**Product**
A fixed-wing reconnaissance UAV, electrically driven, thrown by hand and landed on open ground without a runway.

**Who needs it**
System integrators who sell complete surveillance kits: aircraft, ground station, chargers and training. Their customers patrol land, pipelines and borders in crews of one or two, from a car.

**Goals**
- Live, steadied daylight video in every direction, from 20° below the horizon to straight down.
- At least 60 minutes aloft at about 17 m/s.
- Rigged in the field without tools.

**Targets**
- Volume: 600 a year.
- Span up to 2.2 m; nothing in the packed kit longer than 1.25 m.
- Up to 5 kg ready to fly, so that one person can throw it.
- Stall at 12 m/s or less.
- Static thrust 26 N.
- Supply 14.4 V; peak draw 650 W.

**Loads and duty**
- Turns of 3 g.
- Landings on grass and stubble, also in a crosswind: 100 N sideways where the tail end first meets the ground.
- Landing may press on the camera with no more than 10 N.

**Environment**
- 0 to 40 °C, dew, light rain, dust.

**Must fit**
- The integrators' battery pack: lithium-ion, 14.4 V, 16 Ah, 1.1 kg, 150 × 88 × 46 mm, length ±2 mm, XT60 plug.

**Safety**
- The motor stays dead until someone enables it from outside, with every cover closed.

**Maker**
A light-airframe shop with foam and composite moulding, machining, sheet cutting and forming, printing, woodwork and electronics assembly. Outside suppliers cover plastics moulding, castings, springs, wire work and finishing.

The designer's answer:

**What a throw and a field landing ask**

I budget 3.5 kg, but the pieces as drawn add up to about 4.0 kg before leads, so I size on 4.0 kg, or 39 N. The wing covers 0.58 m² including its middle. With a lift coefficient of 1.2 it stalls at √(2 × 39 / (1.225 × 0.58 × 1.2)) = 9.6 m/s, within reach of a throw into a light wind.

Three loads size the structure. A 3 g turn puts 58 N on each wing, 480 mm from the centreline. The propeller pushes with 26 N. The crosswind landing puts 100 N sideways on the lowest point of the tail.

**Propeller behind, camera below**

A propeller in the nose would meet the ground first and turn in front of the camera. I put it behind the tail cone. The price is that it turns behind the thrower's hand, so the motor starts only after the throw. The flight controller blocks the motor until it has felt the throw's push begin and end and reads an airspeed over 7 m/s, and then for 0.3 s more. Thrown at 7 m/s over the ground into a light wind, the aircraft is by then 2.1 m on, and the propeller, 0.55 m behind the hand, has passed it by about 1.5 m. The delay costs some height, at most 9.81 × 0.3² / 2 = 0.44 m. Before the design is released, throws without a propeller must prove the block.

A flying wing would save the tail, but it tolerates little shift of balance, and here a 1.1 kg pack sits well ahead of the wing. I keep a tail: two panels in a V, 21.5° above level and 480 mm across, clear of the grass. A conventional tail would also need a rudder, on a further fin above or in the grass below.

A ventral fin carries the rear ground contact. It reaches as low as the propeller's circle and no lower, so the blades are parked level for landing.

**A wing that packs**

A one-piece wing of 2 m breaks the packing limit. Two 900 mm wings slide onto two carbon tubes. The front one, 16 × 14 mm and 800 long, carries the bending. At the side frame the moment is 58 N × 437 mm = 25 N·m; over a section modulus of 166 mm³ that is 152 MPa, where carbon tube bears 600 or more. The rear tube, 10 × 8 mm and 100 mm further aft, fixes the incidence. One nylon thumb screw holds each wing, and spring pins at the root connect its servo.

**Foam shells round a plywood box**

At 600 a year, bead-foam moulds pay for the large skins. A wing solid in light foam of 35 g/l would weigh about 5.5 l × 35 = 190 g. Two 5 mm skins in 150 g/l foam weigh about 0.26 m² × 10 mm × 150 g/l = 390 g before ribs. I accept that for a harder skin and for open bays that take tubes, servo and leads. Each wing is moulded open below and closed by a cover. The fuselage is two halves with 6 mm walls, glued on the centre plane.

Foam cannot take point loads, so 3 mm birch plywood does. Two cross frames, two side frames and a floor form a box round the wing tubes. Laser cutting gives tabs and slots that locate each other and needs no tooling. Small pieces with many seats are printed in nylon powder. The air scoop and the battery stops are injection-moulded, with 1.5° of draft.

**Keeping the camera off the ground**

The camera tilts in a 60 mm ball, half of it below the belly. Its tilt runs from 18° down through straight down to 210°, where the lens is stowed inside the belly, facing aft and 30° up. Pan is endless, through a slip ring. Two small brushless motors drive the axes directly, and a gyro on the camera steadies them.

A fixed cage would stand in the picture, and a powered retract adds a drive that must work at every landing. I hang the ball on a trailing arm instead, 134 mm behind its pivot. With 12° of swing the ball rises 29 mm, flush with the belly, and the belly skid and fin take the ground.

The spring has 1.2 mm wire, 16 mm outside diameter and 9 working coils, so about 0.62 N/mm. It works 57 mm behind the pivot and goes from 37 to 25 mm long. Its 8 to 15 N become 3.4 to 6.5 N at the ball; the weight adds nearly 2 N.

Four silicone balls of 0.5 N/mm carry the 160 g camera group: √(2,000 / 0.16) / 2π = 18 Hz, against 65 Hz and more from the propeller. Ears on the gimbal plate, loose in windows of the arm, catch the camera if the ground drags it.

**The fin's sideways load**

A 6 mm carbon rod runs from the fin's skid through the foam into a plywood socket in the tail cone. If the foam gave no help, the moment at the socket's mouth would be 100 N × 147 mm = 14.7 N·m, or 693 MPa in the rod. Pultruded carbon takes about 1,000 MPa in bending, so it bears that, but without a large reserve. A former hands the load on to the walls.

**Thrust, surfaces and endurance**

A 14 × 7 propeller needs at least √(26³ / (2 × 1.225 × 0.0995)) = 268 W for 26 N. At 65% efficiency the shaft gives about 410 W, or 0.55 N·m at 7,100 rpm. The outrunner is rated at 0.5 N·m and peaks at 0.65, so full throttle is for launch and climb. Its own bearings carry the propeller. Four screws hold it to an aluminium cross, and four more hold the cross to a 6 mm plywood bulkhead.

An aileron at 25 m/s needs about 0.3 × 383 Pa × 0.0168 m² × 0.05 m = 0.1 N·m; its servo gives 0.25 continuously at the hinge. The ruddervators are smaller and use the same servo. The small tail could not trim flaps, so there are none. For launch and landing both ailerons rise 5°.

At a glide ratio of 10, cruise takes 3.9 N × 17 m/s = 66 W. Through a drive of 50% efficiency, with 20 W of electronics, the pack gives 153 W. Eighty per cent of its 230 Wh lasts 72 minutes.

The pack lies between two stops that peg into five places, 10 mm apart. Each step shifts the balance by 10 × 1.1 / 4.0 = 2.8 mm, about 1% of the chord.

**Air, water and wires**

A scoop between the tail panels feeds air into the tail cone, where water can drop out. The air then blows forward over the speed controller and video transmitter and leaves mostly under the wing roots. The rear frame shuts this bay off from the flight controller and power board ahead; the flight controller is also conformal coated. The compass sits in the nose, away from motor current.

Battery current runs through a power board and an arming plug under the left wing to the speed controller. Plus and minus run side by side, except where the plus lead turns off to the arming plug. Two hoses join the pitot holder to the airspeed sensor.

**Assembly and service**

The plywood box and the fin are built first and bonded into one fuselage half; the fixed leads are laid before the other half closes it. The battery floor, with the camera under it, lifts out through the front hatch after four screws. One knob holds both hatches where they meet; a tongue in front, magnets at the rear and two hook-and-loop bands do the rest. The speed controller comes up through the rear hatch on a loop of its motor leads.

**Check against the brief**

- Size: met. Span 2,000 mm of 2,200; longest packed item 1,101 mm of 1,250.
- Mass: met by estimate, about 4.0 kg plus leads against 5 kg, though over my own 3.5 kg budget.
- Stall: 9.6 m/s calculated against 12, to be flown.
- Endurance: 72 minutes calculated, to be flown.
- Thrust and power: 26 N at an estimated 42 A, so 42 × 14.4 = 605 W, plus 20 W for the electronics and 5 V × 6 A = 30 W if all servos stall. Those 655 W miss the 650 W limit, so the flight controller, which reads the pack's current, must ease the motor to 41 A while the servos stall. That costs about 0.4 N of thrust for as long as it lasts. The limit has still to be set, and thrust and draw measured.
- 3 g: the front tube has about a fourfold reserve; foam webs and glue joints are to be load-tested.
- 100 N sideways: the rod bears it; socket, former and walls are to be tested.
- Camera load: about 8 N as a steady push. The ball's inertia at touchdown adds to that. At first touch about 4.6 N are left to speed up 0.16 kg; at 1 m/s of sink the ground must yield 0.16 / (2 × 4.6) = 0.017 m. Firm ground won't, so a drop test on turf and stubble decides whether the arm must be drawn up before landing.
- View: met for the picture's centre, since the tilt reaches 18°. The belly may clip the top of a wide picture. How steady the picture stands is to be flown.
- Rigging: met without tools, as the propeller stays on the fuselage.
- Pack: met. The stops' soft pads take 148 to 152 mm.
- Safety: met by the external arming plug.
- 40 °C: to be tested. At 0 °C the pack gives less; its data must show the 153 Wh that an hour takes.
- Dew and dust: not shown. Apart from the flight controller and gimbal driver, every circuit board still needs a conformal coating, and the camera ball a dust test.
- Rain: missed, as the hatch seams are not sealed. Before the foam moulds are released, both hatches need a strip of soft closed-cell foam let into their seats and end faces, also where they meet above the battery socket; knob, bands and magnets must still press them shut. Along the front hatch's sides alone, a strip 4 mm wide and as soft as the stops' pads, which take 10 N on 640 mm², would push up with 2 × 340 × 4 × 10 / 640 = 43 N. The strip's section and softness, its way round the hatches' tabs and grooves that the moulds can release have still to be worked out, and then tested in rain. The model does not yet have these strips.
- Volume: the processes suit 600 a year; not costed.

The weakest spot is the propeller. In a nose-high flare the fin does not guard it, and only the level parking does. Landings have to prove that parking before release; if it can fail, the propeller must fold.

design.py (build123d, millimetres) builds the pieces and their assembly, and ends with product, the parts list, where each made piece names the folder of its shop programs. Its other words: bodies: what moves as one, the first standing still; joins: how the copies of a body hold; joints: a tree, each at 0 in the pose drawn; stops: copies that meet at the end of a range; loops: pins that close a linkage; springs: their two ends; cables: drawn only; order: each copy with the way it comes from, and how far; show: about six seconds of the product at work; yearly: how many are made in a year; spec: the ratings, loads, sizes and flows of such a product; drives: what moves each axis; balances: it walks, flies, swims or balances. Part 1 of 4:

FILE: design.py
"""Chaklun reconnaissance UAV. x runs along the span (left wing +x), y aft from the nose, z up from the fin's skid."""
import math
from functools import cache

from build123d import *


# ---------------------------------------------------------------- sizes: fuselage
PLY = 3
PLAY, PRINT_PLAY = 0.2, 0.3  # tabs in slots and tubes in holes; the same in printed pieces
DRAFT = 1.5  # degrees, in injection mouldings
WALL, HATCH_WALL = 6, 5  # foam
GROOVE = 2  # depth of the frames' grooves in the wall
POD_ROWS = [  # y, half width, top, bottom, widest line, fullness above, below
    (0, 0, 160, 160, 160, 2.1, 2.3),
    (12, 23, 186, 134, 160, 2.1, 2.3),
    (45, 45, 209, 107, 160, 2.1, 2.3),
    (100, 68, 230, 81, 160, 2.1, 2.35),
    (180, 86, 249, 62, 162, 2.1, 2.35),
    (280, 95, 257, 55, 165, 2.1, 2.35),
    (380, 94, 258, 58, 168, 2.1, 2.35),
    (480, 88, 256, 63, 170, 2.1, 2.35),
    (580, 79, 252, 72, 172, 2.1, 2.35),
    (690, 68, 245, 85, 174, 2.1, 2.35),
    (790, 58, 235, 102, 176, 2.1, 2.35),
    (880, 50, 223, 121, 177, 2.2, 2.3),
    (970, 40, 210, 143, 177, 2.5, 2.15),
    (1040, 32, 201, 157, 177, 2.9, 2.1),
]
POD_END = 1034
THRUST_Z = 177
SEAM = 0.4  # gap at the ends of hatches
SEAT_Z, SEAM_Y = 228, 505
FRONT_SEAT = [(166, 215), (290, SEAT_Z)]  # the front hatch's seat rises between these
SKIRT = [(518, 204), (618, 200)]  # lower edge of the rear hatch over the wing
REAR_SEAT = [(618, 223), (796, 211)]
NOSE_TAB = (34, 141, 222)  # half width, front y, underside z
SEAM_TAB = (36, 490)  # half width, front y
HATCH_TONGUE = (20, 12)  # the front hatch hooks under the nose's skin: half width, reach
FRONT_HOLLOW, REAR_HOLLOW = (174, 470), (514, 768)
LEDGE_Y, LEDGE_WIDE, MAGNET_X = 782, 22, 20  # magnets hold the rear hatch's end
MAGNET_D, MAGNET_H = 8, 3
LATCH_Y, LATCH_Z, LATCH_SIZE = 481, 253.5, (36, 32, 2)
LATCH_AHEAD = 13
KNOB_D, KNOB_H, KNOB_NECK_D, KNOB_NECK, KNOB_THREAD, KNOB_EDGE = 19, 12, 8, 26.5, 8, 0.5
DIMPLE_Y, DIMPLE_D = 790, 7
BAND_T = 0.8
FRONT_BAND, REAR_BAND = (320, 362, 193), (674, 715, 188)  # from y, to y, lower end z
SKID = (150, 300, 30, 0.8)  # belly skid, where the ground meets the belly while the fin is down: from y, to y, half width, thickness
VENT_AT, VENT_SIZE, VENT_SLANT = (856, 150), (18, 4), 32
SCOOP_FROM, SCOOP_TO, SCOOP_WALL = (876, 211), (985, 200), 1.6
SCOOP_ROWS = [(0, 32, 24), (35, 30, 21), (70, 28, 16), (109, 26, 10)]  # along its seat, half width, height
SCOOP_COLLAR = (32.5, 7, 18)  # square corners of its mouth: half width, length, height
SCOOP_THROAT = (19, 8, 75)  # half width, from, to
# The scoop's air drops its water in the tail cone, blows forward through a window over speed controller and video transmitter, and leaves under the wing's roots.
# The rear frame and a rib of the hatch shut it off from the boards ahead
DUCT_Y, DUCT_FOOT, DUCT_WINDOW = 800, 120, (80, 22)  # the cross wall; water runs out under its foot; width and height
OUTLETS_Y, OUTLET_Z, OUTLET, DRAIN = [717, 735, 753], 124, (24, 12), (707, 5)  # three slots a side; y and diameter of the drain
PITOT_AT, PITOT_D, PITOT_HOLDER = (-96, 278, 196), 8.5, 54
PITOT_STEM, STEMS_Y, HOSE_D = (7, 18), (20, 9), 4  # diameter and length; total and static pressure, from the rear end
NIPPLE = (4, 6, 9)  # a barbed nipple is bonded into each stem: shank, its length, reach
PITOT_SADDLE = (4, 46, 6)  # from and to along the holder, height
PITOT_TUBE_D, PITOT_HEAD_D, PITOT_OUT, PITOT_IN, PITOT_SHANK_D = 7, 10, 38, 10, 5
AERIAL_AT, AERIAL_LEAN, AERIAL_LONG = (-71, 493, 221), 21, 46
ARMING_AT, ARMING_HOLE, ARMING_MOUNT = (50, 672, 138), 20, (42, 24)  # socket of the arming plug, under the left wing, between board and speed controller
PHASE_AT, PHASE_HOLE, PHASE_EXIT = (1008, 176), 20, -32  # the motor's leads enter the tail cone's left side; degrees at which they leave its base

# ---------------------------------------------------------------- sizes: wing
ROOT_X = 100
WING_ROWS = [  # x, leading edge y, z, trailing edge y, z, depth as a share of the root's
    (ROOT_X, 474, 175, 780, 161, 1),
    (700, 474, 175, 780, 161, 1),
    (770, 478, 175, 780, 161, 0.98),
    (835, 495, 174.5, 781, 161, 0.88),
    (873, 516, 174.5, 782, 161.5, 0.77),
    (900, 540, 174, 791, 166.5, 0.65),
    (925, 574, 173.5, 801, 174, 0.52),
    (953, 632, 174, 809, 182.5, 0.37),
    (985, 716, 181, 813, 192, 0.19),
    (1000, 785, 193, 815, 196, 0.05),
]
EDGE = 1.6  # half the thickness of a trailing edge
FOIL = [  # share of the chord, upper and lower face from the chord line at the root
    (0, 0, 0), (0.006, 3.3, -2.9), (0.024, 6.8, -5.8), (0.055, 10.6, -9), (0.1, 14.6, -12.1), (0.16, 18.2, -14.1), (0.23, 21.2, -13.8),
    (0.32, 23.3, -12.5), (0.44, 22.2, -10.8), (0.58, 17.3, -8.9), (0.72, 10.3, -6.9), (0.84, 4.8, -5.1), (0.93, 2.4, -3.2), (1, EDGE, -EDGE),
]
COVER_T, WING_SKIN = 5, 5  # lower and upper skin
COVER_FRONT, COVER_BACK = [(ROOT_X, 485), (770, 489), (835, 507), (895, 550)], 708  # the lower skin's outline
COVER_LAP, RIB_T = 6, 5
RIB_X = [ROOT_X + PLY, 245, 448, 651]  # inner faces
WEB = 5  # foam on each side of the spar
STRINGER_Y = 637  # two stringers, here and in line with the spar, leave the skins free over 75 at most
SERVO_BLOCK = (558, 612, 627)  # from x, to x, front y
WING_SCORE = (730, 0.8, 0.6, 34)  # short seam behind the leading edge: x, width, depth, length
FRONT_TUBE, REAR_TUBE = (570, 176), (670, 169.5)  # y, z
FRONT_JOINER, REAR_JOINER, SPAR_TUBE = (16, 14, 800), (10, 8, 500), (16, 14, 250)  # outside, bore, length
FRONT_SLEEVE, REAR_SLEEVE, TUBE_EDGE = (18, 16.2, 350), (12, 10.2, 150), 0.4
SPAR_FROM = FRONT_JOINER[2] / 2 + 0.5  # the outer spar is bonded into the front sleeve, and its end centres the joiner
WING_SCREW = (620, 174)  # y, z
STUB_CORE = [(509, 167), (545, 163), (620, 163), (620, 183), (570, 188), (509, 184)]  # hollow of the root's blend
RIB_WINDOWS = [(526, 175.5, 56, 16), (597, 175, 24, 18)]  # in the plywood root rib: y, z, length, height
WING_LEAD, LEAD_HOLE = (648, 168), 10  # y, z
ROOT_SOCKET, ROOT_RECESS, ROOT_PLUG = (18, 12, 2), 5, (12, 6, 10)  # socket's flange, depth of its seat, plug's body
AILERON, AILERON_HINGE, AILERON_HORN_X = (537, 873), (730, 164), 600
AILERON_HINGES_X = [560, 705, 850]
DROOP = 15
THROW, REFLEX = 20, 5  # travel each way from neutral; for launch and landing both rise by the reflex, which lifts the nose and unloads the tips

# ---------------------------------------------------------------- sizes: tail
TAIL_Z, DIHEDRAL, TAIL_ROOT = 187, 21.5, 62
TAIL_ROWS = [  # along the panel, leading edge y, trailing edge y, thickness
    (20, 797, 1030, 25), (TAIL_ROOT, 822, 1031, 23), (168, 887, 1035, 17.5), (224, 921, 1051, 13),
    (240, 938, 1056, 10.5), (251, 968, 1059, 7), (258, 1022, 1060, 3.6),
]
RUDDER, RUDDER_HINGE, RUDDER_HORN_X = (38, 168), (997, 1.5), 130
RUDDER_THROW = 25  # with the ailerons' reflex it trims the aircraft down to 10 or 11 m/s
RUDDER_HINGES_X = [74, 154]
TAIL_ROD = (5, 190, 954, 26)  # diameter, length, y, inner end
TAIL_PEG = (3, 40, 862, 42)  # the same
TAIL_LEAD = (912, 5, 8.5)  # y, width of its groove, hole that passes its plug
FIN_ROWS = [  # z, leading edge y, trailing edge y, thickness
    (0, 932, 949, 7), (6, 911, 950, 9), (16, 882, 950, 11), (41, 833, 951, 12), (79, 780, 968, 15),
    (104, 740, 991, 20), (124, 723, 1024, 25), (138, 717, 1030, 28), (170, 714, 1031, 28),
]
FIN_TOP = [(735, 98), (1030, 161)]  # its upper edge, inside the keel
FIN_SHOE, FIN_TONGUE = 14, (3, 14, 10, 910)  # height of the skid; its tongue's thickness, length, height, y
FIN_ROD = (6, 175, 930, 5)  # from the skid through the keel into a socket on the tail cone's former: diameter, length, y, lower end
FORMER_Y, FORMER_Z, FIN_SOCKET = FIN_ROD[2] + FIN_ROD[0] / 2, (147, 185), 32  # the former's front face, lower and upper edge; the socket's width
FORMER_NOTCH = (26, 12, 166)  # for the motor's leads: x, width, floor

# ---------------------------------------------------------------- sizes: hinges and linkages
HINGE_GAP, BEVELS, END_GAP = 0.5, (16, 28), 1  # the surfaces are hinged near mid-thickness, and bevelled above and below
HINGE_D, HINGE_FIXED, HINGE_MOVING, HINGE_DIP, KNUCKLE_D, KNUCKLE_W = 2.5, 16, 12, 6, 3.2, 4
HINGE_HOLE, NOTCH = 2.6, (5, 2.5)
ARM, HORN, LINK, PIN_D, BLADE = 14, 17, 70, 1.5, 1.6
HORN_FOOT = (24, 6, 22, 3.5, 1.5)  # width, from y, to y, depth under the hinge, thickness
SERVO = (30, 29, 13)  # height along its shaft, length, thickness
SERVO_SHAFT, SERVO_NECK, SERVO_LUG = 7.5, 4, (5, 2, 9)  # shaft from the case's end; arm from its top; lugs' reach, thickness, depth
WING_SERVO_Z, TAIL_SERVO_Z = 164.5, -3
CLEVIS, CLEVIS_LONG, CLEVIS_SLOT, ROD_D, ROD_GRIP, ROD_THREAD = 4.4, 18, (2, 6.5), 2, 5, 8

# ---------------------------------------------------------------- sizes: drive
BULKHEAD_T, BULKHEAD_WINDOW = 6, (32, 26)  # the window clears the motor's screws
TAIL_DECK_Z, TAIL_DECK_EAR = THRUST_Z - BULKHEAD_WINDOW[1] / 2, 965  # the deck ties the bulkhead to the former and the walls
CROSS_T, CROSS_HOLES, MOTOR_PCD = 2, (24, 5), 25  # four M3 on the 25 cross of 42 mm outrunners
MOTOR_D, MOTOR_BASE, MOTOR_LONG, SHAFT_D, SHAFT_OUT = 42, 5, 32, 5, 8
HUB_D, HUB_T, PROP_BORE, PROP_TURN, CAMBER = 19, 9, 4, 0, 0.04
# Bolt-on propeller, bore 4 and two M3 at 12 in line with the blades. The same two screws pass the adapter into the bell, where the index magnet
# lies in line with them: either way round, the blades park level
PROP_HOLES, PROP_HOLE, PROP_SCREW = [(6, 0), (-6, 0)], 3.2, 30
ADAPTER_LONG, ADAPTER_SPIGOT, ADAPTER_EDGE, WASHER_T = 14, (PROP_BORE - 0.04, 7), 0.5, 2  # the spigot centres the propeller: diameter, length
BLADE_ROWS = [  # radius, chord, thickness, pitch angle and sweep of a 14 x 7 propeller
    (4, 14, 6, 0, 0), (11, 16, 6, 4, 0), (24, 24, 5.2, 29, -2), (48, 32, 4.4, 29, -3), (74, 35, 3.8, 21, -1.5), (100, 33, 3.4, 16, -0.5),
    (125, 28, 2.9, 13, 0), (150, 19, 2.3, 11, 0), (168, 9, 1.7, 10, 0.5), (178, 2.5, 1.2, 9, 1.5),
]
MOTOR_Y = POD_END + BULKHEAD_T + CROSS_T
ADAPTER_Y = MOTOR_Y + MOTOR_LONG
HUB_Y = ADAPTER_Y + ADAPTER_LONG + HUB_T / 2

# ---------------------------------------------------------------- sizes: camera ball
BALL_AT, BALL_R, BALL_WALL, LOOK_DOWN = (0, 339, 57), 30, 2, 35
WELL = (68, 74)  # its opening in the belly, longer aft, where the ball goes as it gives way
TILT_ENDS = 18, 210  # degrees down from ahead: where the lens clears the belly, and stowed inside it for landing
TILT_LUG = (4, 3, 14.5)  # it ends the tilt in a groove of the cheek: diameter, length, radius
DRUM, CHEEK, DISC = 19, 19.5, (33, 38)  # half width of the tilting drum, inner face of the cheeks, under and top face of the yoke's disc
PAN_MOTOR, TILT_MOTOR = (28, 13, 9.5, 8.6), (23, 10, 6, 0)  # diameter, height, radius of the M2 holes, bore
TILT_FROM, TILT_PILOT = 12, (6, 1.8)  # the rotor's face, and its centring boss
SLIP_RING = (8.5, 15, 13, 1.5)  # in the pan motor's hollow shaft: diameter, length under the flange, flange, its thickness
CAMERA, LENS_D, LENS_OUT = (16, 22), 16, 27.5
BEZEL = (20, 29)  # round the lens: diameter, face from the ball's centre
BALL_SCREW_Z = 19.5
BEAM = (11, 30)  # under the yoke's disc, for the loose cheek: inner face and underside
CHEEK_DOWELS, CHEEK_SCREWS, CHEEK_SCREW_SEAT = [(9.5, 34), (-9.5, 34)], [(16, 34), (-16, 34)], -22.5  # y, z on the joint's face; x under the heads
BEARING, BEARING_FLOAT = (10, 19, 5), 0.6  # 6800; the motor's bearings locate the drum, and this one floats in the cheek
TRUNNION = (15, 1.5, 12, 8)  # flange, its thickness, collar, and a bore that passes the camera's plug
LEAD_SLEEVE = (7, 10)  # bore and length
DOWEL, DOWEL_PLACES = (3, 8), [(14, 14), (-14, -14)]  # between the drum's halves

# ---------------------------------------------------------------- sizes: the camera's sprung arm
# The ball trails on an arm. 5 to 8 N push it up to 29 mm in, flush with the belly, so that belly skid and fin take the landing.
PIVOT, GIVE = (205, 117), 12  # y, z; degrees
ARM_DECK, ARM_RIM, ARM_DEEP = 5, 8.5, 9  # from the pivot's level: top of the deck, upper and lower edge of the rails
ARM_TABS, ARM_POST = [62, 134], (138, 4)  # behind the pivot; the upper stop's reach and half length
HANGER_X, HANGER_DEEP, HANGER_ROD, REST_AT = 35, 14, 4, 40  # the arm rests on a second rod, so far behind the pivot
HANGER_GUIDE = (10, 20, 44)  # a tongue beside the rail's post guides the arm through its whole give: half width at foot and root, depth under the floor
SPRING_AT, SPRING, SPRING_COILS, SPRING_FREE = 57, (16, 1.2), 9, 50  # behind the pivot; outside and wire
SPRING_SEAT = (18, 1.5, 13, 4, 8)  # flange, its thickness, spigot, its length, stem
# Hollow damping balls of 0.5 N/mm: on four of them the camera swings at 18 Hz and the controller at 41, under the propeller's 65 to 125
DAMPER, DAMPER_NECK, DAMPER_CAP = (11, 8), 5, (7.5, 1.5)  # ball and the gap that it holds; neck; cap and its height
GIMBAL_MOUNTS, TRAY_MOUNTS = (24, 26), (27, 22)
# Four ears of the gimbal plate hang free in windows of the rails. They take the ground's drag before the ball can reach the well's rim, and keep it if a damping ball lets go
EAR_Y, EAR_WIDE, EAR_PLAY, EAR_LIFT = 36, 8, 0.7, 1  # from the pan axis; play along and across; play up and down
EAR_SAG = 0.8  # the camera's weight stretches the damping balls so far, and the windows stand round the ears as they then hang

# ---------------------------------------------------------------- sizes: frame and equipment
FLOOR_Z = 121
DECK = FLOOR_Z + PLY
FRAME_Y, SIDE_X, SIDE_Z = (501, 700), 41, (117, 199)
SIDE_TABS, FLOOR_TABS, TAB = [145, 185], [545, 660], 18
BAY_Z = 162  # the battery floor, clear of the camera ball as it gives way
BAY_DECK = BAY_Z + PLY
BEARER_Y, BEARER = (185, 416), (20, 6)  # the battery floor is screwed to two bearers: width, thickness
FLOOR_HALF, FLOOR_ENDS, FLOOR_SCREW_X = 52, (178, 432), 46  # it lifts out through the front hatch, with the camera ball under it
# With the pack here the aircraft balances at y = 540, 66 behind the leading edge and 8% of the chord ahead of its neutral point; each step of the stops moves that by 1%
BATTERY, BATTERY_Y, BATTERY_STEPS = (88, 150, 46), 310, (-20, -10, 0, 10, 20)
PAD, PAD_X, PAD_T, PAD_CORNER = (18, 190), 33, 3, 6
STOP, STOP_PEG = (44, 24, 22, 7), (5, 14, 15)  # width, foot, height, toe; peg's diameter, x, and way in from its face
STOP_GAP, STOP_PAD, STOP_PAD_Z = 3, (40, 16, 5), 13  # a pad of soft foam on each stop is squeezed by a third, with 10 N, and takes packs 148 to 152 long
STRAP, STRAPS_Y = (20, 1.2), [283, 355]  # they pass under the floor, clear of the camera's spring and stop
TRAY_Y, TRAY_T, TRAY_POST, CONTROLLER_HOLES = 618, 3, 7, 30.5  # the 30.5 square of flight controllers
BOARD, BOARD_CORNER, BOARD_Y, BOARD_HOLES, SPACER = (72, 74, 1.6), 3, 545, (31.5, 32.5), 8
GPS_Z, GPS_Y = 160, 60  # the compass sits in the nose, far from magnets, motor current and transmitters
ESC_Z, ESC_X, ESC_Y, BANK_Y, VIDEO_AT = 150, 18, 757, 714, (-20, 745)  # speed controller, its capacitors and the video transmitter share a tray under the rear hatch
ESC, BANK, TIE, TIES_Y = (30, 62, 8), (34, 16, 8), (3.6, 1.2), [739, 763]
ESC_FINS, ESC_LEVEL = 3, ESC_Z + PLY + 5  # height of its fins, level of its leads
SIGNAL_LEVEL, VIDEO_LEAD = 178, (4, 106)  # where the leads to the tail and to the video transmitter pass the rear frame
SOCKET_AT, SOCKET, SOCKET_FLANGE, SOCKET_HOLES = (30, 208), (16, 8.4), (34, 16, 3), 25  # XT60 panel socket in the front frame: x, z; body; flange; two M2.5
BOARD_PADS = {"battery +": (14, -19), "battery -": (28, -14), "motor +": (14, 19), "motor -": (28, 14)}
BOARD_PLUGS = {"controller": (-8, 32.5), "servos": (-21, 31), "payload": (-14, -32.5)}
CONTROLLER, RADIO_AT, RECEIVER_AT = (40, 54, 1.6), (65, 406), (526, 186)
AIRSPEED_AT, DRIVER_Y = (-63, BEARER_Y[0]), 381
SHELF_HALF, SHELF_FROM = 16, 468
GUSSET_X, GUSSET_DEEP, GUSSET_TAB = 10, 26, (12, 210)  # under the latch shelf; its tab's height and middle
NUT_M4, NUT_M3 = (4, 5.5, 8, 15), (3, 4.2, 5, 8)  # T-nuts: thread, barrel, its length, flange; their prongs bite into the plywood
NUT_PAD = (16, 6)  # behind each M4 nut: diameter, thickness
DRILL_POINT = 118


# ---------------------------------------------------------------- shapes that several pieces share
def between(rows, at, warp=lambda v: v, calm=False):
    """The row at this station, on smooth curves through the rows. calm: level runs stay level."""
    keys, u = [warp(r[0]) for r in rows], warp(at)
    k = max(0, min(sum(key <= u for key in keys) - 1, len(rows) - 2))
    step = keys[k + 1] - keys[k]
    t = (u - keys[k]) / step

    def slope(i, c):
        sides = [((rows[j + 1][c] - rows[j][c]) / (keys[j + 1] - keys[j]), keys[j + 1] - keys[j]) for j in (i - 1, i) if 0 <= j < len(rows) - 1]
        (p, a), (q, b) = sides[0], sides[-1]
        if calm:
            return 2 * p * q / (p + q) if p * q > 0 else 0
        return (p * b + q * a) / (a + b)

    return [(1 + 2 * t) * (1 - t) ** 2 * rows[k][c] + t * t * (3 - 2 * t) * rows[k + 1][c]
            + step * t * (1 - t) * ((1 - t) * slope(k, c) - t * slope(k + 1, c)) for c in range(1, len(rows[0]))]


def steps(a, b, count):
    return [a + (b - a) * k / count for k in range(count + 1)]


def block(xs, ys, zs):
    (x0, x1), (y0, y1), (z0, z1) = sorted(xs), sorted(ys), sorted(zs)
    return Solid.make_box(x1 - x0, y1 - y0, z1 - z0, Plane((x0, y0, z0)))


def prism(points, x0, x1):
    """A side outline (y, z) drawn along x."""
    return Solid.extrude(Face(Wire.make_polygon([(x0, y, z) for y, z in points])), (x1 - x0, 0, 0))


def rod(d, at, way, long):
    return Solid.make_cylinder(d / 2, long, Plane(at, z_dir=way))


def drilled(d, at, way, depth):
    """A drilled hole with its point."""
    point = d / 2 / math.tan(math.radians(DRILL_POINT / 2))
    half = Face(Wire.make_polygon([(0, 0, 0), (d / 2, 0, 0), (d / 2, 0, depth), (0, 0, depth + point)]))
    return Plane(at, z_dir=way) * Solid.revolve(half, 360, Axis.Z)


REAMED = 0.2


def reamed(d, at, way, depth):
    """A hole that is drilled under size, and reamed to 0.5 short of its depth."""
    return [rod(d, at, way, depth - 0.5), drilled(round(d - REAMED, 1), at, way, depth)]


def curve(points, closed=False):
    return Edge.make_spline([Vector(p) for p in points], periodic=closed, parameters=list(range(len(points) + closed)))


def oval(turn, power):
    """A point of the unit oval; power 2 is a circle, 4 nearly square."""
    c, s = math.cos(turn), math.sin(turn)
    r = (abs(c) ** power + abs(s) ** power) ** (-1 / power)
    return r * c, r * s


def foil_wire(points):
    """A wing section: one curve round the nose, closed by the blunt trailing edge."""
    return Wire([curve(points), Edge.make_line(points[-1], points[0])])


def pod_row(y):
    return between(POD_ROWS, y, math.sqrt)


def pod_point(y, turn, inset=0):
    """A point of the skin, or so far inside it."""
    def skin(y, turn):
        half, top, bottom, mid, above, below = pod_row(y)
        upper = math.sin(turn) > 0
        c, s = oval(turn, above if upper else below)
        return Vector(half * c, y, mid + s * (top - mid if upper else mid - bottom))

    here = skin(y, turn)
    if not inset:
        return here
    around = skin(y, turn + 0.01) - skin(y, turn - 0.01)
    out = Vector(around.Z, 0, -around.X).normalized()
    return here - out * inset * math.hypot(1, (skin(y + 0.5, turn) - here).dot(out) / 0.5)


def pod_ring(y, inset=0):
    return [pod_point(y, -math.pi / 2 + (k + 0.5) * math.pi / 14, inset) for k in range(28)]


def pod_half_width(y, z, inset=0):
    low, high = -math.pi / 2, math.pi / 2
    for _ in range(20):
        turn = (low + high) / 2
        low, high = (turn, high) if pod_point(y, turn, inset).Z < z else (low, turn)
    return pod_point(y, turn, inset).X


def pod_loft(stations, inset=0):
    rings = [pod_ring(y, inset) for y in stations]
    return Solid.make_loft([Wire([curve(r[20:] + r[:20], True)]) for r in rings])


@cache
def pod():
    return pod_loft([0.1, 1.5, 5, 12, 24, 42, 66, 96, *steps(134, POD_END, 18)])


@cache
def room(wall=WALL):
    return pod_loft([14, 20, 30, 46, 68, 96, *steps(134, POD_END + 2, 18)], wall)


def wing_points(x):
    y0, z0, y1, z1, depth = between(WING_ROWS, x, calm=True)
    spot = lambda f, off: Vector(x, y0 + f * (y1 - y0), z0 + f * (z1 - z0) + off * depth + math.copysign(EDGE * (1 - depth) * min(1, 4 * math.sqrt(f)), off))
    return [spot(f, up) for f, up, _ in FOIL[:0:-1]] + [spot(f, down) for f, _, down in FOIL]


WING_STATIONS = [*steps(ROOT_X + PLY, 700, 10), 745, 785, 820, 848, 873, 895, 915, 933, 950, 964, 976, 986, 994, WING_ROWS[-1][0]]


@cache
def wing_skin():
    return Solid.make_loft([foil_wire(wing_points(x)) for x in WING_STATIONS])


def tail_points(x):
    y0, y1, thick = between(TAIL_ROWS, x, calm=True)
    half = lambda f: 5 * (thick - EDGE) * (0.2969 * f ** 0.5 - 0.126 * f - 0.3516 * f ** 2 + 0.2843 * f ** 3 - 0.1036 * f ** 4) + EDGE * f ** 0.5
    return [Vector(x, y0 + f * (y1 - y0), half(f)) for f, *_ in FOIL[:0:-1]] + [Vector(x, y0 + f * (y1 - y0), -half(f)) for f, *_ in FOIL]


@cache
def tail_skin():
    stations = [*steps(RUDDER[0] - 6, 168, 6), 188, 206, 220, 231, 240, 246, 251, 255, TAIL_ROWS[-1][0]]
    return Solid.make_loft([foil_wire(tail_points(x)) for x in stations])


def tail_place(side):
    return Pos(0, 0, TAIL_Z) * Rot(0, -side * DIHEDRAL, 0)


def flared(points, grow):
    """A section swollen into a root blend; grow(point, outward) gives how far."""
    out = []
    for k, p in enumerate(points):
        along = points[min(k + 1, len(points) - 1)] - points[max(k - 1, 0)]
        outward = Vector(0, along.Z, -along.Y).normalized()
        out.append(p + grow(p, outward))
    return out


@cache
def wing_stub():
    """The blend from the fuselage's side into the root section."""
    root, (_, front, _, back, *_) = wing_points(ROOT_X), WING_ROWS[0]
    ahead, above, below, behind = 9, 4, 8, 6

    def section(x):
        def grow(p, outward):
            t = (ROOT_X - x) / (ROOT_X - pod_row(p.Y)[0])
            swell = t * t / (1 + t * t / 3)
            aft = ((p.Y - front) / (back - front)) ** 6
            return Vector(x - ROOT_X, swell * (ahead * min(outward.Y, 0) + behind * aft), swell * outward.Z * (above * (1 - aft) if outward.Z > 0 else below))
        return foil_wire(flared(root, grow))

    return Solid.make_loft([section(x) for x in (44, 54, 64, 73, 81, 88, 94, ROOT_X)])


@cache
def tail_stub():
    """The blend from the tail cone into the left tail panel."""
    ahead, above, below, reach = 5, 2, 7, 30

    def section(x):
        swell, points = ((TAIL_ROOT - x) / reach) ** 2, tail_points(x)
        deepest = max(p.Z for p in points)
        return foil_wire(flared(points, lambda p, o: Vector(0, ahead * min(o.Y, 0), o.Z * (above * abs(p.Z) / deepest if o.Z > 0 else below)) * swell))

    return tail_place(1) * Solid.make_loft([section(x) for x in steps(TAIL_ROWS[0][0], TAIL_ROOT, 4)])


@cache
def fin_skin():
    def section(z):
        y0, y1, thick = between(FIN_ROWS, z, calm=True)
        ring = [oval(math.pi / 2 + (k + 0.5) * math.pi / 10, 2.4) for k in range(20)]
        return Wire([curve([(thick / 2 * c, (y0 + y1) / 2 + (y1 - y0) / 2 * s, z) for c, s in ring[4:] + ring[:4]], True)])

    return Solid.make_loft([section(z) for z in (0, 4, 10, 18, 30, 45, 62, 79, 95, 110, 124, 138, 153, 170)])


def on_line(line, y):
    (y0, z0), (y1, z1) = line
    return z0 + (y - y0) * (z1 - z0) / (y1 - y0)


def slope_place(line, y):
    """A place on a sloping seat, with its y along the slope."""
    (y0, z0), (y1, z1) = line
    return Pos(0, y, on_line(line, y)) * Rot(math.degrees(math.atan2(z1 - z0, y1 - y0)), 0, 0)


def under_fin_top(lift, half):
    ends = FIN_ROWS[-1][1] - 4, POD_END - 2
    return prism([(ends[0], -5), (ends[1], -5), *((y, on_line(FIN_TOP, y) + lift) for y in ends[::-1])], -half, half)


SCOOP_PLACE = slope_place((SCOOP_FROM, SCOOP_TO), SCOOP_FROM[0])
LEDGE_PLACE = slope_place(REAR_SEAT, LEDGE_Y)
SKY, WIDE = 275, 115  # above and beside the fuselage


def scoop_body(inset=0, past=0):
    """The hood with its collar; or its hollow, which lies so far inside it and runs so far past its seat and mouth."""
    (collar, deep, top), long, lean = SCOOP_COLLAR, SCOOP_ROWS[-1][0], math.tan(math.radians(DRAFT))

    def section(y):
        half, high = between(SCOOP_ROWS, y)
        arch = [oval(k * math.pi / 14, 3.6) for k in range(15)]
        return foil_wire([Vector((half - inset - lean * high * s) * c, y, (high - inset + past) * s - past) for c, s in arch])

    with BuildPart() as p:
        add(Solid.make_loft([section(y) for y in steps(-2, long + 2, 4)]))
        with BuildSketch(Plane.XY.offset(-past)):
            with Locations((0, deep - inset)):
                Rectangle(2 * (collar - inset), 2 * deep, align=(Align.CENTER, Align.MAX))
        extrude(amount=top - inset + past, taper=DRAFT)
        add(prism([(-past - 2 * lean, -2), (long - inset + 2 * lean, -2), (long - inset - 30 * lean, 30), (30 * lean - past, 30)], -WIDE, WIDE), mode=Mode.INTERSECT)
        fillet(p.faces().sort_by(Axis.Y)[-1].edges().sort_by(Axis.Z)[-1], 1.5 * SCOOP_WALL - inset)
    return p.part


def blade_points(r):
    chord, thick, pitch, sweep = between(BLADE_ROWS, r, calm=True)
    turn, land = math.radians(pitch), 0.45
    half = lambda f: (thick / 2 - land / 2) * 2.6 * math.sqrt(f) * (1 - f) + land * math.sqrt(f)
    shares = [0, 0.02, 0.08, 0.2, 0.4, 0.6, 0.8, 1]
    flat = [(f, half(f)) for f in shares[:0:-1]] + [(f, -half(f)) for f in shares]
    arch = lambda f: 4 * CAMBER * chord * f * (1 - f)
    return [Vector(r, sweep + (f - 0.5) * chord * math.cos(turn), (f - 0.5) * chord * math.sin(turn) + h - arch(f)) for f, h in flat]


BLADE_STATIONS = [4, 8, 12, 16, 21, 27, 34, 42, 51, 61, 72, 84, 96, 108, 120, 132, 143, 153, 162, 169, 174, 178]


def other_side(shape):
    return shape.mirror(Plane.YZ)


def fused(shapes):
    return shapes[0].fuse(*shapes[1:]) if len(shapes) > 1 else shapes[0]


def plan(points, z0, z1):
    """An outline (x, y) drawn along z."""
    return Solid.extrude(Face(Wire.make_polygon([(x, y, z0) for x, y in points])), (0, 0, z1 - z0))


def both_sides(points):
    """The whole outline from its left half."""
    return [*points, *((-x, y) for x, y in points[::-1])]


def corners(x, y):
    return [(a * x, b * y) for a, b in ((1, 1), (-1, 1), (-1, -1), (1, -1))]


def on_diagonals(radius):
    return corners(radius / math.sqrt(2), radius / math.sqrt(2))


def channel(d, y, z, x0, x1, down):
    """A seat for a tube, open below."""
    return fused([rod(d, (x0, y, z), (1, 0, 0), x1 - x0), block((x0, x1), (y - d / 2, y + d / 2), (down, z))])


def frame_outline(y, top, grow=0, low=0):
    """A former's outline in its own plane: the fuselage's section at the floor of its groove."""
    ring = [(p.X, p.Z, 0) for p in pod_ring(y + PLY / 2, WALL - GROOVE - grow)]
    return (Face(Wire([curve(ring[14:] + ring[:14], True)])) & Pos(0, (low + top) / 2) * Face.make_rect(2 * WIDE, top - low)).face()


def frame_place(y):
    return Pos(0, y + PLY, 0) * Rot(90, 0, 0)


def side_place(x):
    return Location(Plane.YZ.offset(x))


FRAME_TOP = SEAT_Z, 217
BEARER_Z = BAY_Z - BEARER[1]


def bearer_outline(y, z, grow=0):
    """A strip across the fuselage, from groove to groove of the walls."""
    half, reach = BEARER[0] / 2, lambda at: round(pod_half_width(at, z, WALL - GROOVE)) + grow
    return both_sides([(reach(y - half), y - half - grow), (reach(y + half), y + half + grow)])


def deck_outline(grow=0):
    """The tail deck: ears in the walls, and a tongue in the bulkhead."""
    reach = lambda y: round(pod_half_width(y, TAIL_DECK_Z, WALL - GROOVE)) + grow
    a, b, half = TAIL_DECK_EAR, TAIL_DECK_EAR + TAB, BULKHEAD_WINDOW[0] / 2 - PLAY / 2 + grow
    return both_sides([(half, FORMER_Y + PLY), (half, a - grow), (reach(a), a - grow), (reach(b), b + grow), (half, b + grow), (half, POD_END + PLY)])


def ledge_outline(grow=0):
    """The magnets' ledge, from wall to wall under the rear hatch's seat."""
    half, reach = LEDGE_WIDE / 2, lambda y: round(pod_half_width(LEDGE_Y + y, on_line(REAR_SEAT, LEDGE_Y + y), 3)) + grow
    return both_sides([(reach(-half), -half - grow), (reach(half), half + grow)])


def hinge_place(axis, x):
    return Pos(x, *axis)


def surface_gap(span, axis):
    """What a panel leaves free for its control surface."""
    return block(span, (axis[0] - HINGE_GAP, axis[0] + 100), (axis[1] - 22, axis[1] + 22))


def surface_blank(span, axis):
    """The control surface's share of its panel, bevelled above and below the hinge."""
    y, z, deep = axis[0] + HINGE_GAP, axis[1], 30
    above, below = (y + deep * math.tan(math.radians(bevel)) for bevel in BEVELS)
    return prism([(above, z + deep), (y, z), (below, z - deep), (y + 100, z - deep), (y + 100, z + deep)], span[0] + END_GAP, span[1] - END_GAP)


def knuckle_notches(axis, stations):
    return [hinge_place(axis, x) * block((-NOTCH[0] / 2, NOTCH[0] / 2), (-NOTCH[1], NOTCH[1]), (-22, 22)) for x in stations]


def hinge_way(aft):
    return Vector(0, aft * math.cos(math.radians(HINGE_DIP)), -math.sin(math.radians(HINGE_DIP)))


def hinge_holes(axis, stations, aft):
    """Holes for the hinge points: diameter, mouth, way, depth."""
    way, mouth = hinge_way(aft), NOTCH[1] - 0.3
    return [(HINGE_HOLE, Vector(x, *axis) + way * mouth, way, (HINGE_MOVING if aft > 0 else HINGE_FIXED) + 0.5 - mouth) for x in stations]


def horn_seat(axis, x):
    wide, y0, y1, under, _ = HORN_FOOT
    return hinge_place(axis, x) * block((-wide / 2 - 0.1, wide / 2 + 0.1), (y0 - 0.1, y1 + 0.1), (-22, -under))


def servo_pocket(axis, x, z):
    """Case, lugs and the arm's well, open below."""
    (high, long, thick), (reach, lug, sunk), play = SERVO, SERVO_LUG, PLAY / 2
    top, back, front, zs = -SERVO_NECK, SERVO_SHAFT + play, SERVO_SHAFT - long - play, (-22, thick / 2)
    return Pos(x, axis[0] - LINK, z) * fused([block((top - high - play, top + play), (front, back), zs),
                                             block((top - sunk - play, top - sunk + lug + play), (front - reach, back + reach), zs),
                                             block((top, 5), (-11, 11), zs)])


# ---------------------------------------------------------------- fuselage
def front_opening(gap=0):
    (y0, _), knee = FRONT_SEAT
    (half, front, under), (tab, tab_y) = NOSE_TAB, SEAM_TAB
    lean = 20
    with BuildPart() as p:
        add(prism([(y0 + gap, on_line(FRONT_SEAT, y0 + gap)), knee, (SEAM_Y - gap, SEAT_Z), (SEAM_Y - gap, SKY), (y0 - lean + gap, SKY)], -WIDE, WIDE))
        add(block((gap - half, half - gap), (front + gap, y0 + 4), (under, SKY)))
        if gap:
            add(block((-tab - gap, tab + gap), (tab_y - gap, SEAM_Y), (SEAT_Z - 1, SKY)), mode=Mode.SUBTRACT)
    return p.part


def rear_opening(gap=0):
    (a, _), (b, _), (c, _), (tab, tab_y) = *SKIRT, REAR_SEAT[1], SEAM_TAB
    a, b, c, lean = a + gap, b - gap, c - gap, 8
    with BuildPart() as p:
        add(prism([(SEAM_Y, SKY), (SEAM_Y, SEAT_Z), (a, on_line(SKIRT, a)), (b, on_line(SKIRT, b)), (b, on_line(REAR_SEAT, b)), (c, on_line(REAR_SEAT, c)), (c + lean, SKY)], -WIDE, WIDE))
        add(block((-tab, tab), (tab_y, SEAM_Y + 1), (SEAT_Z, SKY)))
    return p.part


@cache
def half_skin():
    with BuildPart() as p:
        add(pod())
        add([wing_stub(), tail_stub()])
        add(block((0, WIDE), (-1, POD_END + 1), (0, SKY)), mode=Mode.INTERSECT)
        add(tail_place(1) * surface_gap((RUDDER[0], TAIL_ROOT + 10), RUDDER_HINGE), mode=Mode.SUBTRACT)
        with BuildSketch(Plane.YZ.offset(ROOT_X - ROOT_RECESS)):  # seat of the aileron lead's socket
            with Locations(WING_LEAD):
                RectangleRounded(ROOT_SOCKET[0] + PLAY, ROOT_SOCKET[1] + PLAY, 3)
        extrude(amount=ROOT_RECESS + 1, mode=Mode.SUBTRACT)
    return p.part


@cache
def half_voids():
    """Bays, openings, grooves and holes of the left half, all open to the centre plane"""
    inner, play = SIDE_X + PLY + PLAY / 2, PLAY / 2
    through = [(FRONT_TUBE, FRONT_JOINER[0] + PLAY), (REAR_TUBE, REAR_JOINER[0] + PLAY), (WING_SCREW, 4.5)]
    bosses = [rod(d + 10, (inner, *at), (1, 0, 0), ROOT_X) for at, d in through]
    keel = under_fin_top(4, FIN_ROWS[-1][3] / 2 + 4)
    tail_root = block((SCOOP_THROAT[0] + 1, WIDE), (TAIL_PEG[2] - 10, TAIL_ROD[2] + 12), (TAIL_Z + 3, SKY))
    tail_root -= block((0, 28), (TAIL_LEAD[0] - 7, TAIL_LEAD[0] + 7), (TAIL_Z, TAIL_Z + 14))  # mouth of the servo lead's hole
    duct = block((-WIDE, WIDE), (DUCT_Y, DUCT_Y + WALL), (DUCT_FOOT, SKY))
    duct -= block((-DUCT_WINDOW[0] / 2, DUCT_WINDOW[0] / 2), (DUCT_Y - 1, DUCT_Y + WALL + 1), (ESC_Z, ESC_Z + DUCT_WINDOW[1]))
    (_, front, _), (long, back, _) = SCOOP_ROWS[0], SCOOP_ROWS[-1]
    nut_x, nut_z = CROSS_HOLES
    with BuildPart() as p:
        add([room(), prism(STUB_CORE, inner, ROOT_X - WALL)])
        add([*bosses, keel, tail_root, duct], mode=Mode.SUBTRACT)
        add([front_opening(), rear_opening()])
        for y, low, top in (*((y, 0, top) for y, top in zip(FRAME_Y, FRAME_TOP)), (FORMER_Y, *FORMER_Z)):  # grooves of the formers
            add(frame_place(y + play) * Solid.extrude(frame_outline(y, top + 3, play, low - play), (0, 0, PLY + PLAY)))
        add([plan(bearer_outline(y, BEARER_Z, play), BEARER_Z - play, BAY_Z + play) for y in BEARER_Y])
        add(plan(bearer_outline(GPS_Y, GPS_Z, play), GPS_Z - play, GPS_Z + PLY + play))
        add(plan(deck_outline(play), TAIL_DECK_Z - play, TAIL_DECK_Z + PLY + play))
        add(LEDGE_PLACE * plan(ledge_outline(play), -PLY, 2))
        add([rod(d, (0, *at), (1, 0, 0), WIDE) for at, d in [*through, (WING_LEAD, LEAD_HOLE)]])
        with BuildSketch(Plane.XY.offset(BALL_AT[2] - BALL_R)):  # well of the camera ball
            with Locations((0, BALL_AT[1] + (WELL[1] - WELL[0]) / 2)):
                SlotOverall(WELL[1], WELL[0], rotation=90)
        extrude(amount=2 * BALL_R)
        add(fin_body())
        add([rod(FIN_ROD[0] + PLAY, (0, *FIN_ROD[2:]), (0, 0, 1), FIN_ROD[1]), rod(DRAIN[1], (0, DRAIN[0], 0), (0, 0, 1), FLOOR_Z)])
        add(SCOOP_PLACE * plan(both_sides([(front + 1, -PLAY), (back + 1, long + PLAY)]), 0, 45))
        add(SCOOP_PLACE * block((-SCOOP_THROAT[0], SCOOP_THROAT[0]), SCOOP_THROAT[1:], (-15, 5)))
        with BuildSketch(Plane.YZ):  # air outlets
            with Locations(VENT_AT):
                SlotOverall(*VENT_SIZE, rotation=VENT_SLANT)
            with Locations(*((y, OUTLET_Z) for y in OUTLETS_Y)):
                SlotOverall(*OUTLET, rotation=90)
        extrude(amount=WIDE)
        with BuildSketch(Plane.XZ.offset(-POD_END - 2)):  # room for the flanges of the bulkhead's nuts
            with Locations((0, THRUST_Z)):
                RectangleRounded(2 * nut_x + NUT_M3[3] + PLAY, 2 * nut_z + NUT_M3[3] + PLAY, NUT_M3[3] / 2)
        extrude(amount=3.2)
    return p.part


def half_holes(side):
    """Holes drilled in a jig: diameter, mouth, way, depth."""
    place, inward = tail_place(side), Vector(-side * math.cos(math.radians(DIHEDRAL)), 0, -math.sin(math.radians(DIHEDRAL)))
    mouth = lambda y, z=0: (place * Pos(side * TAIL_ROOT, y, z)).position
    holes = [(d + 0.1, mouth(y), inward, TAIL_ROOT - end) for d, _, y, end in (TAIL_ROD, TAIL_PEG)]
    holes.append((TAIL_LEAD[2], mouth(TAIL_LEAD[0], TAIL_SERVO_Z), inward, 46))
    if side < 0:
        holes += [(PITOT_STEM[0] + 0.1, Vector(PITOT_AT) + (4, -y, 0), Vector(1, 0, 0), 16) for y in STEMS_Y]
        holes.append((4.1, Vector(AERIAL_AT) + AERIAL_WAY * 3, -AERIAL_WAY, 18))
    else:
        holes += [(d, Vector(pod_half_width(y - d / 2, z) + 2, y, z), Vector(-1, 0, 0), 3 * WALL) for d, (y, z) in ((ARMING_HOLE, ARMING_AT[1:]), (PHASE_HOLE, PHASE_AT))]
    return holes


AERIAL_WAY = Vector(-math.sin(math.radians(AERIAL_LEAN)), 0, math.cos(math.radians(AERIAL_LEAN)))


@cache
def moulded_half():
    with BuildPart() as p:
        add(half_skin())
        add(half_voids(), mode=Mode.SUBTRACT)
    return p.part


def make_left_fuselage():
    with BuildPart() as p:
        add(moulded_half())
        add([drilled(*hole) for hole in half_holes(1)], mode=Mode.SUBTRACT)
    return p.part


def make_right_fuselage():
    with BuildPart() as p:
        add(other_side(moulded_half()))
        add([drilled(*hole) for hole in half_holes(-1)], mode=Mode.SUBTRACT)
    return p.part


def latch_recess():
    wide, long, _ = LATCH_SIZE
    front = LATCH_Y - LATCH_AHEAD
    return block((-wide / 2 - PLAY, wide / 2 + PLAY), (front - PLAY, front + long + PLAY), (LATCH_Z, SKY))


def over_tongue():
    (half, reach), (_, front, under) = HATCH_TONGUE, NOSE_TAB
    return block((-half, half), (front - reach, front + SEAM), (under, SKY))


def hatch_tongue():
    """It lies just under the nose's skin"""
    return Pos(0, 0, -PLAY) * room() & over_tongue()


def front_hatch_cuts():
    """What is taken from below, and from above."""
    hollow = room(HATCH_WALL) & block((-WIDE, WIDE), FRONT_HOLLOW, (THRUST_Z, SKY))
    return [hollow], [latch_recess(), rod(KNOB_NECK_D + 0.6, (0, LATCH_Y, SEAT_Z), (0, 0, 1), SKY - SEAT_Z)]


def rear_hatch_cuts():
    y0, y1 = REAR_HOLLOW
    hollow = room(HATCH_WALL) & prism([(SEAM_Y - 2, THRUST_Z), (y1, THRUST_Z), (y1, SKY), (y0, SKY), (y0, SEAT_Z), (SEAM_Y - 2, SEAT_Z)], -WIDE, WIDE)
    rib = block((-WIDE, WIDE), (FRAME_Y[1] - 1, FRAME_Y[1] + PLY + 1), (0, SKY))  # it closes the gap over the rear frame
    dimple = rod(DIMPLE_D, (0, DIMPLE_Y, pod_row(DIMPLE_Y)[1] - 2), (0, 0, 1), 10)
    magnet_seats = [LEDGE_PLACE * rod(MAGNET_D + 0.1, (x, 0, -1), (0, 0, 1), MAGNET_H + 1) for x in (-MAGNET_X, MAGNET_X)]
    return [*(hollow - rib).solids(), *magnet_seats], [latch_recess(), dimple]


def hatch(opening, below, above, tongue=None):
    with BuildPart() as p:
        add(pod())
        add(opening, mode=Mode.INTERSECT)
        add([*below, *above], mode=Mode.SUBTRACT)
        if tongue:
            add(tongue)
    return p.part


def make_front_hatch():
    return hatch(front_opening(SEAM), *front_hatch_cuts(), hatch_tongue())


def make_rear_hatch():
    return hatch(rear_opening(SEAM), *rear_hatch_cuts())

def overlay(thick, xs, ys, zs):
    """A patch that lies on the fuselage's skin."""
    with BuildPart() as p:
        add(pod_loft(steps(ys[0] - 10, ys[1] + 10, 4), -thick))
        add(block(xs, ys, zs), mode=Mode.INTERSECT)
        add(pod(), mode=Mode.SUBTRACT)
    return p.part


def make_front_band():
    return overlay(BAND_T, (-WIDE, WIDE), FRONT_BAND[:2], (FRONT_BAND[2], SKY))


def make_rear_band():
    return overlay(BAND_T, (-WIDE, WIDE), REAR_BAND[:2], (REAR_BAND[2], SKY))


def make_belly_skid():
    return overlay(SKID[3], (-SKID[2], SKID[2]), SKID[:2], (0, FLOOR_Z))


def make_latch_plate():
    wide, long, thick = LATCH_SIZE
    with BuildPart() as p:
        with BuildSketch():
            with Locations((0, long / 2 - LATCH_AHEAD)):
                RectangleRounded(wide, long, 2)
            Circle(KNOB_NECK_D / 2 + PLAY, mode=Mode.SUBTRACT)
        extrude(amount=thick)
    return p.part


def turned(profile):
    """A round piece from its half outline (radius, z)."""
    with BuildPart() as p:
        with BuildSketch(Plane.XZ):
            Polygon(*profile, align=None)
        revolve(axis=Axis.Z)
    return p.part


def make_hatch_screw():
    r, neck, tip, edge = KNOB_D / 2, KNOB_NECK_D / 2, -KNOB_NECK - KNOB_THREAD, KNOB_EDGE
    return turned([(0, tip), (2 - edge, tip), (2, tip + edge), (2, -KNOB_NECK), (neck - edge, -KNOB_NECK), (neck, edge - KNOB_NECK), (neck, 0),
                   (r - edge, 0), (r, edge), (r, KNOB_H - edge), (r - edge, KNOB_H), (0, KNOB_H)])


def make_scoop():
    with BuildPart() as p:
        add(scoop_body())
        add(scoop_body(SCOOP_WALL, 1), mode=Mode.SUBTRACT)
    return p.part


@cache
def fin_body():
    with BuildPart() as p:
        add(fin_skin())
        add(under_fin_top(0, 30), mode=Mode.INTERSECT)
    return p.part


def shoe_tongue(grow=0):
    thick, long, high, y = FIN_TONGUE
    return block((-thick / 2 - grow, thick / 2 + grow), (y - long / 2 - grow, y + long / 2 + grow), (FIN_SHOE - 1, FIN_SHOE + high + grow))


def fin_channel():
    """The rod's seat, open to the left"""
    d, long, y, low = FIN_ROD
    return Plane((0, y, 0), x_dir=(0, 0, 1), z_dir=(-1, 0, 0)) * channel(d + 0.1, 0, 0, low, low + long + 0.5, -22)


@cache
def fin_shape():
    with BuildPart() as p:
        add(fin_body())
        split(bisect_by=Plane.XY.offset(FIN_SHOE))
        add(shoe_tongue(PLAY / 2), mode=Mode.SUBTRACT)
    return p.part


def make_fin():
    with BuildPart() as p:
        add(fin_shape())
        add(fin_channel(), mode=Mode.SUBTRACT)
    return p.part


def make_fin_skid():
    d, _, y, low = FIN_ROD
    with BuildPart() as p:
        add(fin_skin())
        split(bisect_by=Plane.XY.offset(FIN_SHOE), keep=Keep.BOTTOM)
        add(shoe_tongue())
        add(rod(d + PRINT_PLAY, (0, y, low), (0, 0, 1), FIN_SHOE), mode=Mode.SUBTRACT)
    return p.part


def make_arming_mount():
    """Bonded to the inside of the left wall, behind the hole for the arming plug"""
    (x, y, z), (long, high) = ARMING_AT, ARMING_MOUNT
    with BuildPart() as p:
        with BuildSketch(Plane.YZ.offset(x - PLY)):
            with Locations((y, z)):
                RectangleRounded(long, high, 3)
                Rectangle(SOCKET[0] + 2 * PLAY, SOCKET[1] + 2 * PLAY, mode=Mode.SUBTRACT)
            with Locations(*((y + at, z) for at in SOCKET_SCREWS)):
                Circle(CLEAR_M25 / 2, mode=Mode.SUBTRACT)
        extrude(amount=ROOT_X - x)
        with BuildSketch(Plane.YZ.offset(x)):  # room for the socket's flange
            with Locations((y, z)):
                Rectangle(SOCKET_FLANGE[0] + 2 * PRINT_PLAY, SOCKET_FLANGE[1] + 2 * PRINT_PLAY)
        extrude(amount=ROOT_X - x, mode=Mode.SUBTRACT)
        add(room(), mode=Mode.INTERSECT)
    return p.part


def make_pitot_holder():
    """Along -y from its round rear end. Its saddle lies on the skin; two stems lead the air through the wall, the rear one from a static hole below."""
    r, (stem, reach), (total, static), (start, end, high) = PITOT_D / 2, PITOT_STEM, STEMS_Y, PITOT_SADDLE
    with BuildPart() as p:
        add(rod(PITOT_D, (0, 0, 0), (0, -1, 0), PITOT_HOLDER))
        fillet(p.edges().sort_by(Axis.Y)[-1], r - 0.5)
        add(block((0, reach), (-start, -end), (-high / 2, high / 2)) - Pos(-Vector(PITOT_AT)) * pod())
        add([rod(stem, (0, -y, 0), (1, 0, 0), reach) for y in STEMS_Y])
        add([rod(3, (0, 2.5 - total, 0), (0, -1, 0), PITOT_HOLDER), rod(2, (0, -static, 1), (0, 0, -1), PITOT_D)], mode=Mode.SUBTRACT)
        add(rod(PITOT_SHANK_D + PRINT_PLAY, (0, -PITOT_HOLDER, 0), (0, 1, 0), PITOT_IN + 0.5), mode=Mode.SUBTRACT)
        add([rod(NIPPLE[0] + PRINT_PLAY, (0, -y, 0), (1, 0, 0), reach) for y in STEMS_Y], mode=Mode.SUBTRACT)
    return p.part


def make_nipple():
    """Along z from its collar; a hose of 2 bore is stretched over the 3 barb"""
    shank, sunk, reach = NIPPLE
    return turned([(0.8, -sunk), (shank / 2 - 0.3, -sunk), (shank / 2, 0.3 - sunk), (shank / 2, 0), (3, 0), (3, 1), (1.2, 1), (1.2, reach - 3), (1.5, reach - 3), (1.05, reach), (0.8, reach)])


PITOT_PROFILE = [(PITOT_SHANK_D / 2 - 0.3, -PITOT_IN), (PITOT_SHANK_D / 2, 0.3 - PITOT_IN), (PITOT_SHANK_D / 2, 0), (PITOT_TUBE_D / 2, 0), (PITOT_TUBE_D / 2, PITOT_OUT - 18),
                 (PITOT_HEAD_D / 2, PITOT_OUT - 8), (PITOT_HEAD_D / 2, PITOT_OUT - 5), (1.8, PITOT_OUT)]
PITOT_BORES = (2, 20), (3, 30)  # from the tip and from the shank: diameter, depth


def make_pitot_tube():
    (tip, tip_depth), (back, back_depth) = PITOT_BORES
    with BuildPart() as p:
        add(turned([(0, -PITOT_IN), *PITOT_PROFILE, (0, PITOT_OUT)]))
        add([drilled(tip, (0, 0, PITOT_OUT), (0, 0, -1), tip_depth), drilled(back, (0, 0, -PITOT_IN), (0, 0, 1), back_depth)], mode=Mode.SUBTRACT)
    return p.part


# ---------------------------------------------------------------- wings
@cache
def wing_layer(upper, depth):
    """All that lies under the wing's upper or lower face, moved so far into the section."""
    def section(x):
        points, nose = wing_points(x), len(FOIL) - 1
        face = points[nose::-1] if upper else points[nose:]
        moved = [p + (0, 0, (-depth if upper else depth) * math.hypot(1, (b.Z - a.Z) / (b.Y - a.Y))) for a, p, b in zip(face[1:], face[2:], face[3:])]
        feet = [Vector(x, p.Y, FLOOR_Z) for p in (moved[-1], moved[0])]
        return Wire([curve(moved), *Wire.make_polygon([moved[-1], *feet, moved[0]], close=False).edges()])

    return Solid.make_loft([section(x) for x in [ROOT_X - 2, *WING_STATIONS[1:-7]]])


def cover_plan(inset=0):
    (x0, y0), *middle, (x1, y1) = COVER_FRONT
    return plan([(x0, y0 + inset), *((x, y + inset) for x, y in middle), (x1 - inset, y1 + 0.4 * inset), (x1 - inset, COVER_BACK - inset), (x0, COVER_BACK - inset)], FLOOR_Z + 10, SKY)


def wing_servo_pocket():
    return servo_pocket(AILERON_HINGE, AILERON_HORN_X, WING_SERVO_Z)


@cache
def wing_shape():
    """The wing as the upper mould half forms it."""
    x, wide, deep, long = WING_SCORE
    nose = WING_ROWS[0][1] + 12
    score = block((x - wide / 2, x + wide / 2), (nose, nose + long), (WING_ROWS[0][2], SKY)) - wing_layer(True, deep)
    with BuildPart() as p:
        add(wing_skin())
        add([surface_gap(AILERON, AILERON_HINGE), *knuckle_notches(AILERON_HINGE, AILERON_HINGES_X), score], mode=Mode.SUBTRACT)
    return p.part


@cache
def wing_voids():
    """Bays between the ribs, the cover's rebate and the seats of tubes, servo and lead, all open below"""
    down, (y, z), (x0, x1, front), web = FLOOR_Z + 20, WING_LEAD, SERVO_BLOCK, FRONT_SLEEVE[0] / 2 + WEB
    spar_end = SPAR_FROM + SPAR_TUBE[2] + 0.5
    with BuildPart() as p:
        add(cover_plan(COVER_LAP))
        add([block((x, x + RIB_T), (0, POD_END), (0, SKY)) for x in RIB_X], mode=Mode.SUBTRACT)
        add([block((0, RIB_X[0]), (0, POD_END), (0, SKY)), block((x0, x1), (front, POD_END), (0, SKY))], mode=Mode.SUBTRACT)
        add(block((0, spar_end + RIB_T), (FRONT_TUBE[0] - web, FRONT_TUBE[0] + web), (0, SKY)), mode=Mode.SUBTRACT)  # the web that beds the spar
        add([block((0, WING_ROWS[-1][0]), (at - RIB_T / 2, at + RIB_T / 2), (0, SKY)) for at in (FRONT_TUBE[0], STRINGER_Y)], mode=Mode.SUBTRACT)
        add(Pos(ROOT_X + REAR_SLEEVE[2], REAR_TUBE[0]) * block((-RIB_T, RIB_T), (-REAR_SLEEVE[0], REAR_SLEEVE[0]), (0, SKY)), mode=Mode.SUBTRACT)  # end stop of the rear joiner
        add(wing_layer(True, WING_SKIN), mode=Mode.INTERSECT)
        add(wing_layer(False, COVER_T) & cover_plan())
        add([channel(d + 0.1, *at, ROOT_X, ROOT_X + long + PLAY, down) for at, (d, _, long) in ((FRONT_TUBE, FRONT_SLEEVE), (REAR_TUBE, REAR_SLEEVE))])
        add(channel(SPAR_TUBE[0] + 0.1, *FRONT_TUBE, SPAR_FROM, spar_end, down))
        add(channel(NUT_PAD[0] + 1, *WING_SCREW, ROOT_X, RIB_X[0] + RIB_T + 1, down))
        add(channel(ROOT_PLUG[0] + 2, y, z, ROOT_X, AILERON_HORN_X - SERVO_NECK - SERVO[0] + 1, down))
        add(wing_servo_pocket())
    return p.part


@cache
def make_left_wing():
    with BuildPart() as p:
        add(wing_shape())
        add(wing_voids(), mode=Mode.SUBTRACT)
        add([drilled(*hole) for hole in hinge_holes(AILERON_HINGE, AILERON_HINGES_X, -1)], mode=Mode.SUBTRACT)
    return p.part


def make_right_wing():
    return other_side(make_left_wing())


@cache
def make_left_wing_cover():
    with BuildPart() as p:
        add(wing_skin())
        add(cover_plan(PLAY), mode=Mode.INTERSECT)
        add(wing_layer(False, COVER_T), mode=Mode.INTERSECT)
        add(wing_servo_pocket(), mode=Mode.SUBTRACT)
    return p.part


def make_right_wing_cover():
    return other_side(make_left_wing_cover())


def surface_shape(skin, span, axis, hinges):
    with BuildPart() as p:
        add(skin)
        add(surface_blank(span, axis), mode=Mode.INTERSECT)
        add(knuckle_notches(axis, hinges), mode=Mode.SUBTRACT)
    return p.part


def control_surface(skin, span, axis, hinges, horn_x):
    with BuildPart() as p:
        add(surface_shape(skin, span, axis, hinges))
        add([horn_seat(axis, horn_x), *(drilled(*hole) for hole in hinge_holes(axis, hinges, 1))], mode=Mode.SUBTRACT)
    return p.part


@cache
def make_left_aileron():
    return control_surface(wing_skin(), AILERON, AILERON_HINGE, AILERON_HINGES_X, AILERON_HORN_X)


def make_right_aileron():
    return other_side(make_left_aileron())


def make_root_rib():
    outline = Face(foil_wire([Vector(p.Y, p.Z, 0) for p in wing_points(ROOT_X)]))
    with BuildPart() as p:
        with BuildSketch():
            add(outline)
            for at, d in ((FRONT_TUBE, FRONT_SLEEVE[0] + PLAY), (REAR_TUBE, REAR_SLEEVE[0] + PLAY), (WING_SCREW, NUT_M4[1] + 0.1)):
                with Locations(at):
                    Circle(d / 2, mode=Mode.SUBTRACT)
            with Locations(WING_LEAD):
                Rectangle(ROOT_PLUG[0] + PLAY, ROOT_PLUG[1] + PLAY, mode=Mode.SUBTRACT)
            for y, z, long, high in RIB_WINDOWS:
                with Locations((y, z)):
                    RectangleRounded(long, high, 7, mode=Mode.SUBTRACT)
        extrude(amount=PLY, dir=(0, 0, 1))
    return p.part


# ---------------------------------------------------------------- tail
@cache
def tail_shape():
    with BuildPart() as p:
        add(tail_skin())
        split(bisect_by=Plane.YZ.offset(TAIL_ROOT))
        add([surface_gap(RUDDER, RUDDER_HINGE), *knuckle_notches(RUDDER_HINGE, RUDDER_HINGES_X)], mode=Mode.SUBTRACT)
    return p.part


def tail_voids():
    """Seats of rod, servo and lead, open below"""
    d, long, y, end = TAIL_ROD
    return [channel(d + 0.1, y, 0, TAIL_ROOT - 2, end + long + 0.5, -22), servo_pocket(RUDDER_HINGE, RUDDER_HORN_X, TAIL_SERVO_Z),
            channel(TAIL_LEAD[1], TAIL_LEAD[0], TAIL_SERVO_Z, TAIL_ROOT - 2, RUDDER_HORN_X - SERVO_NECK - SERVO[0] + 1, -22)]
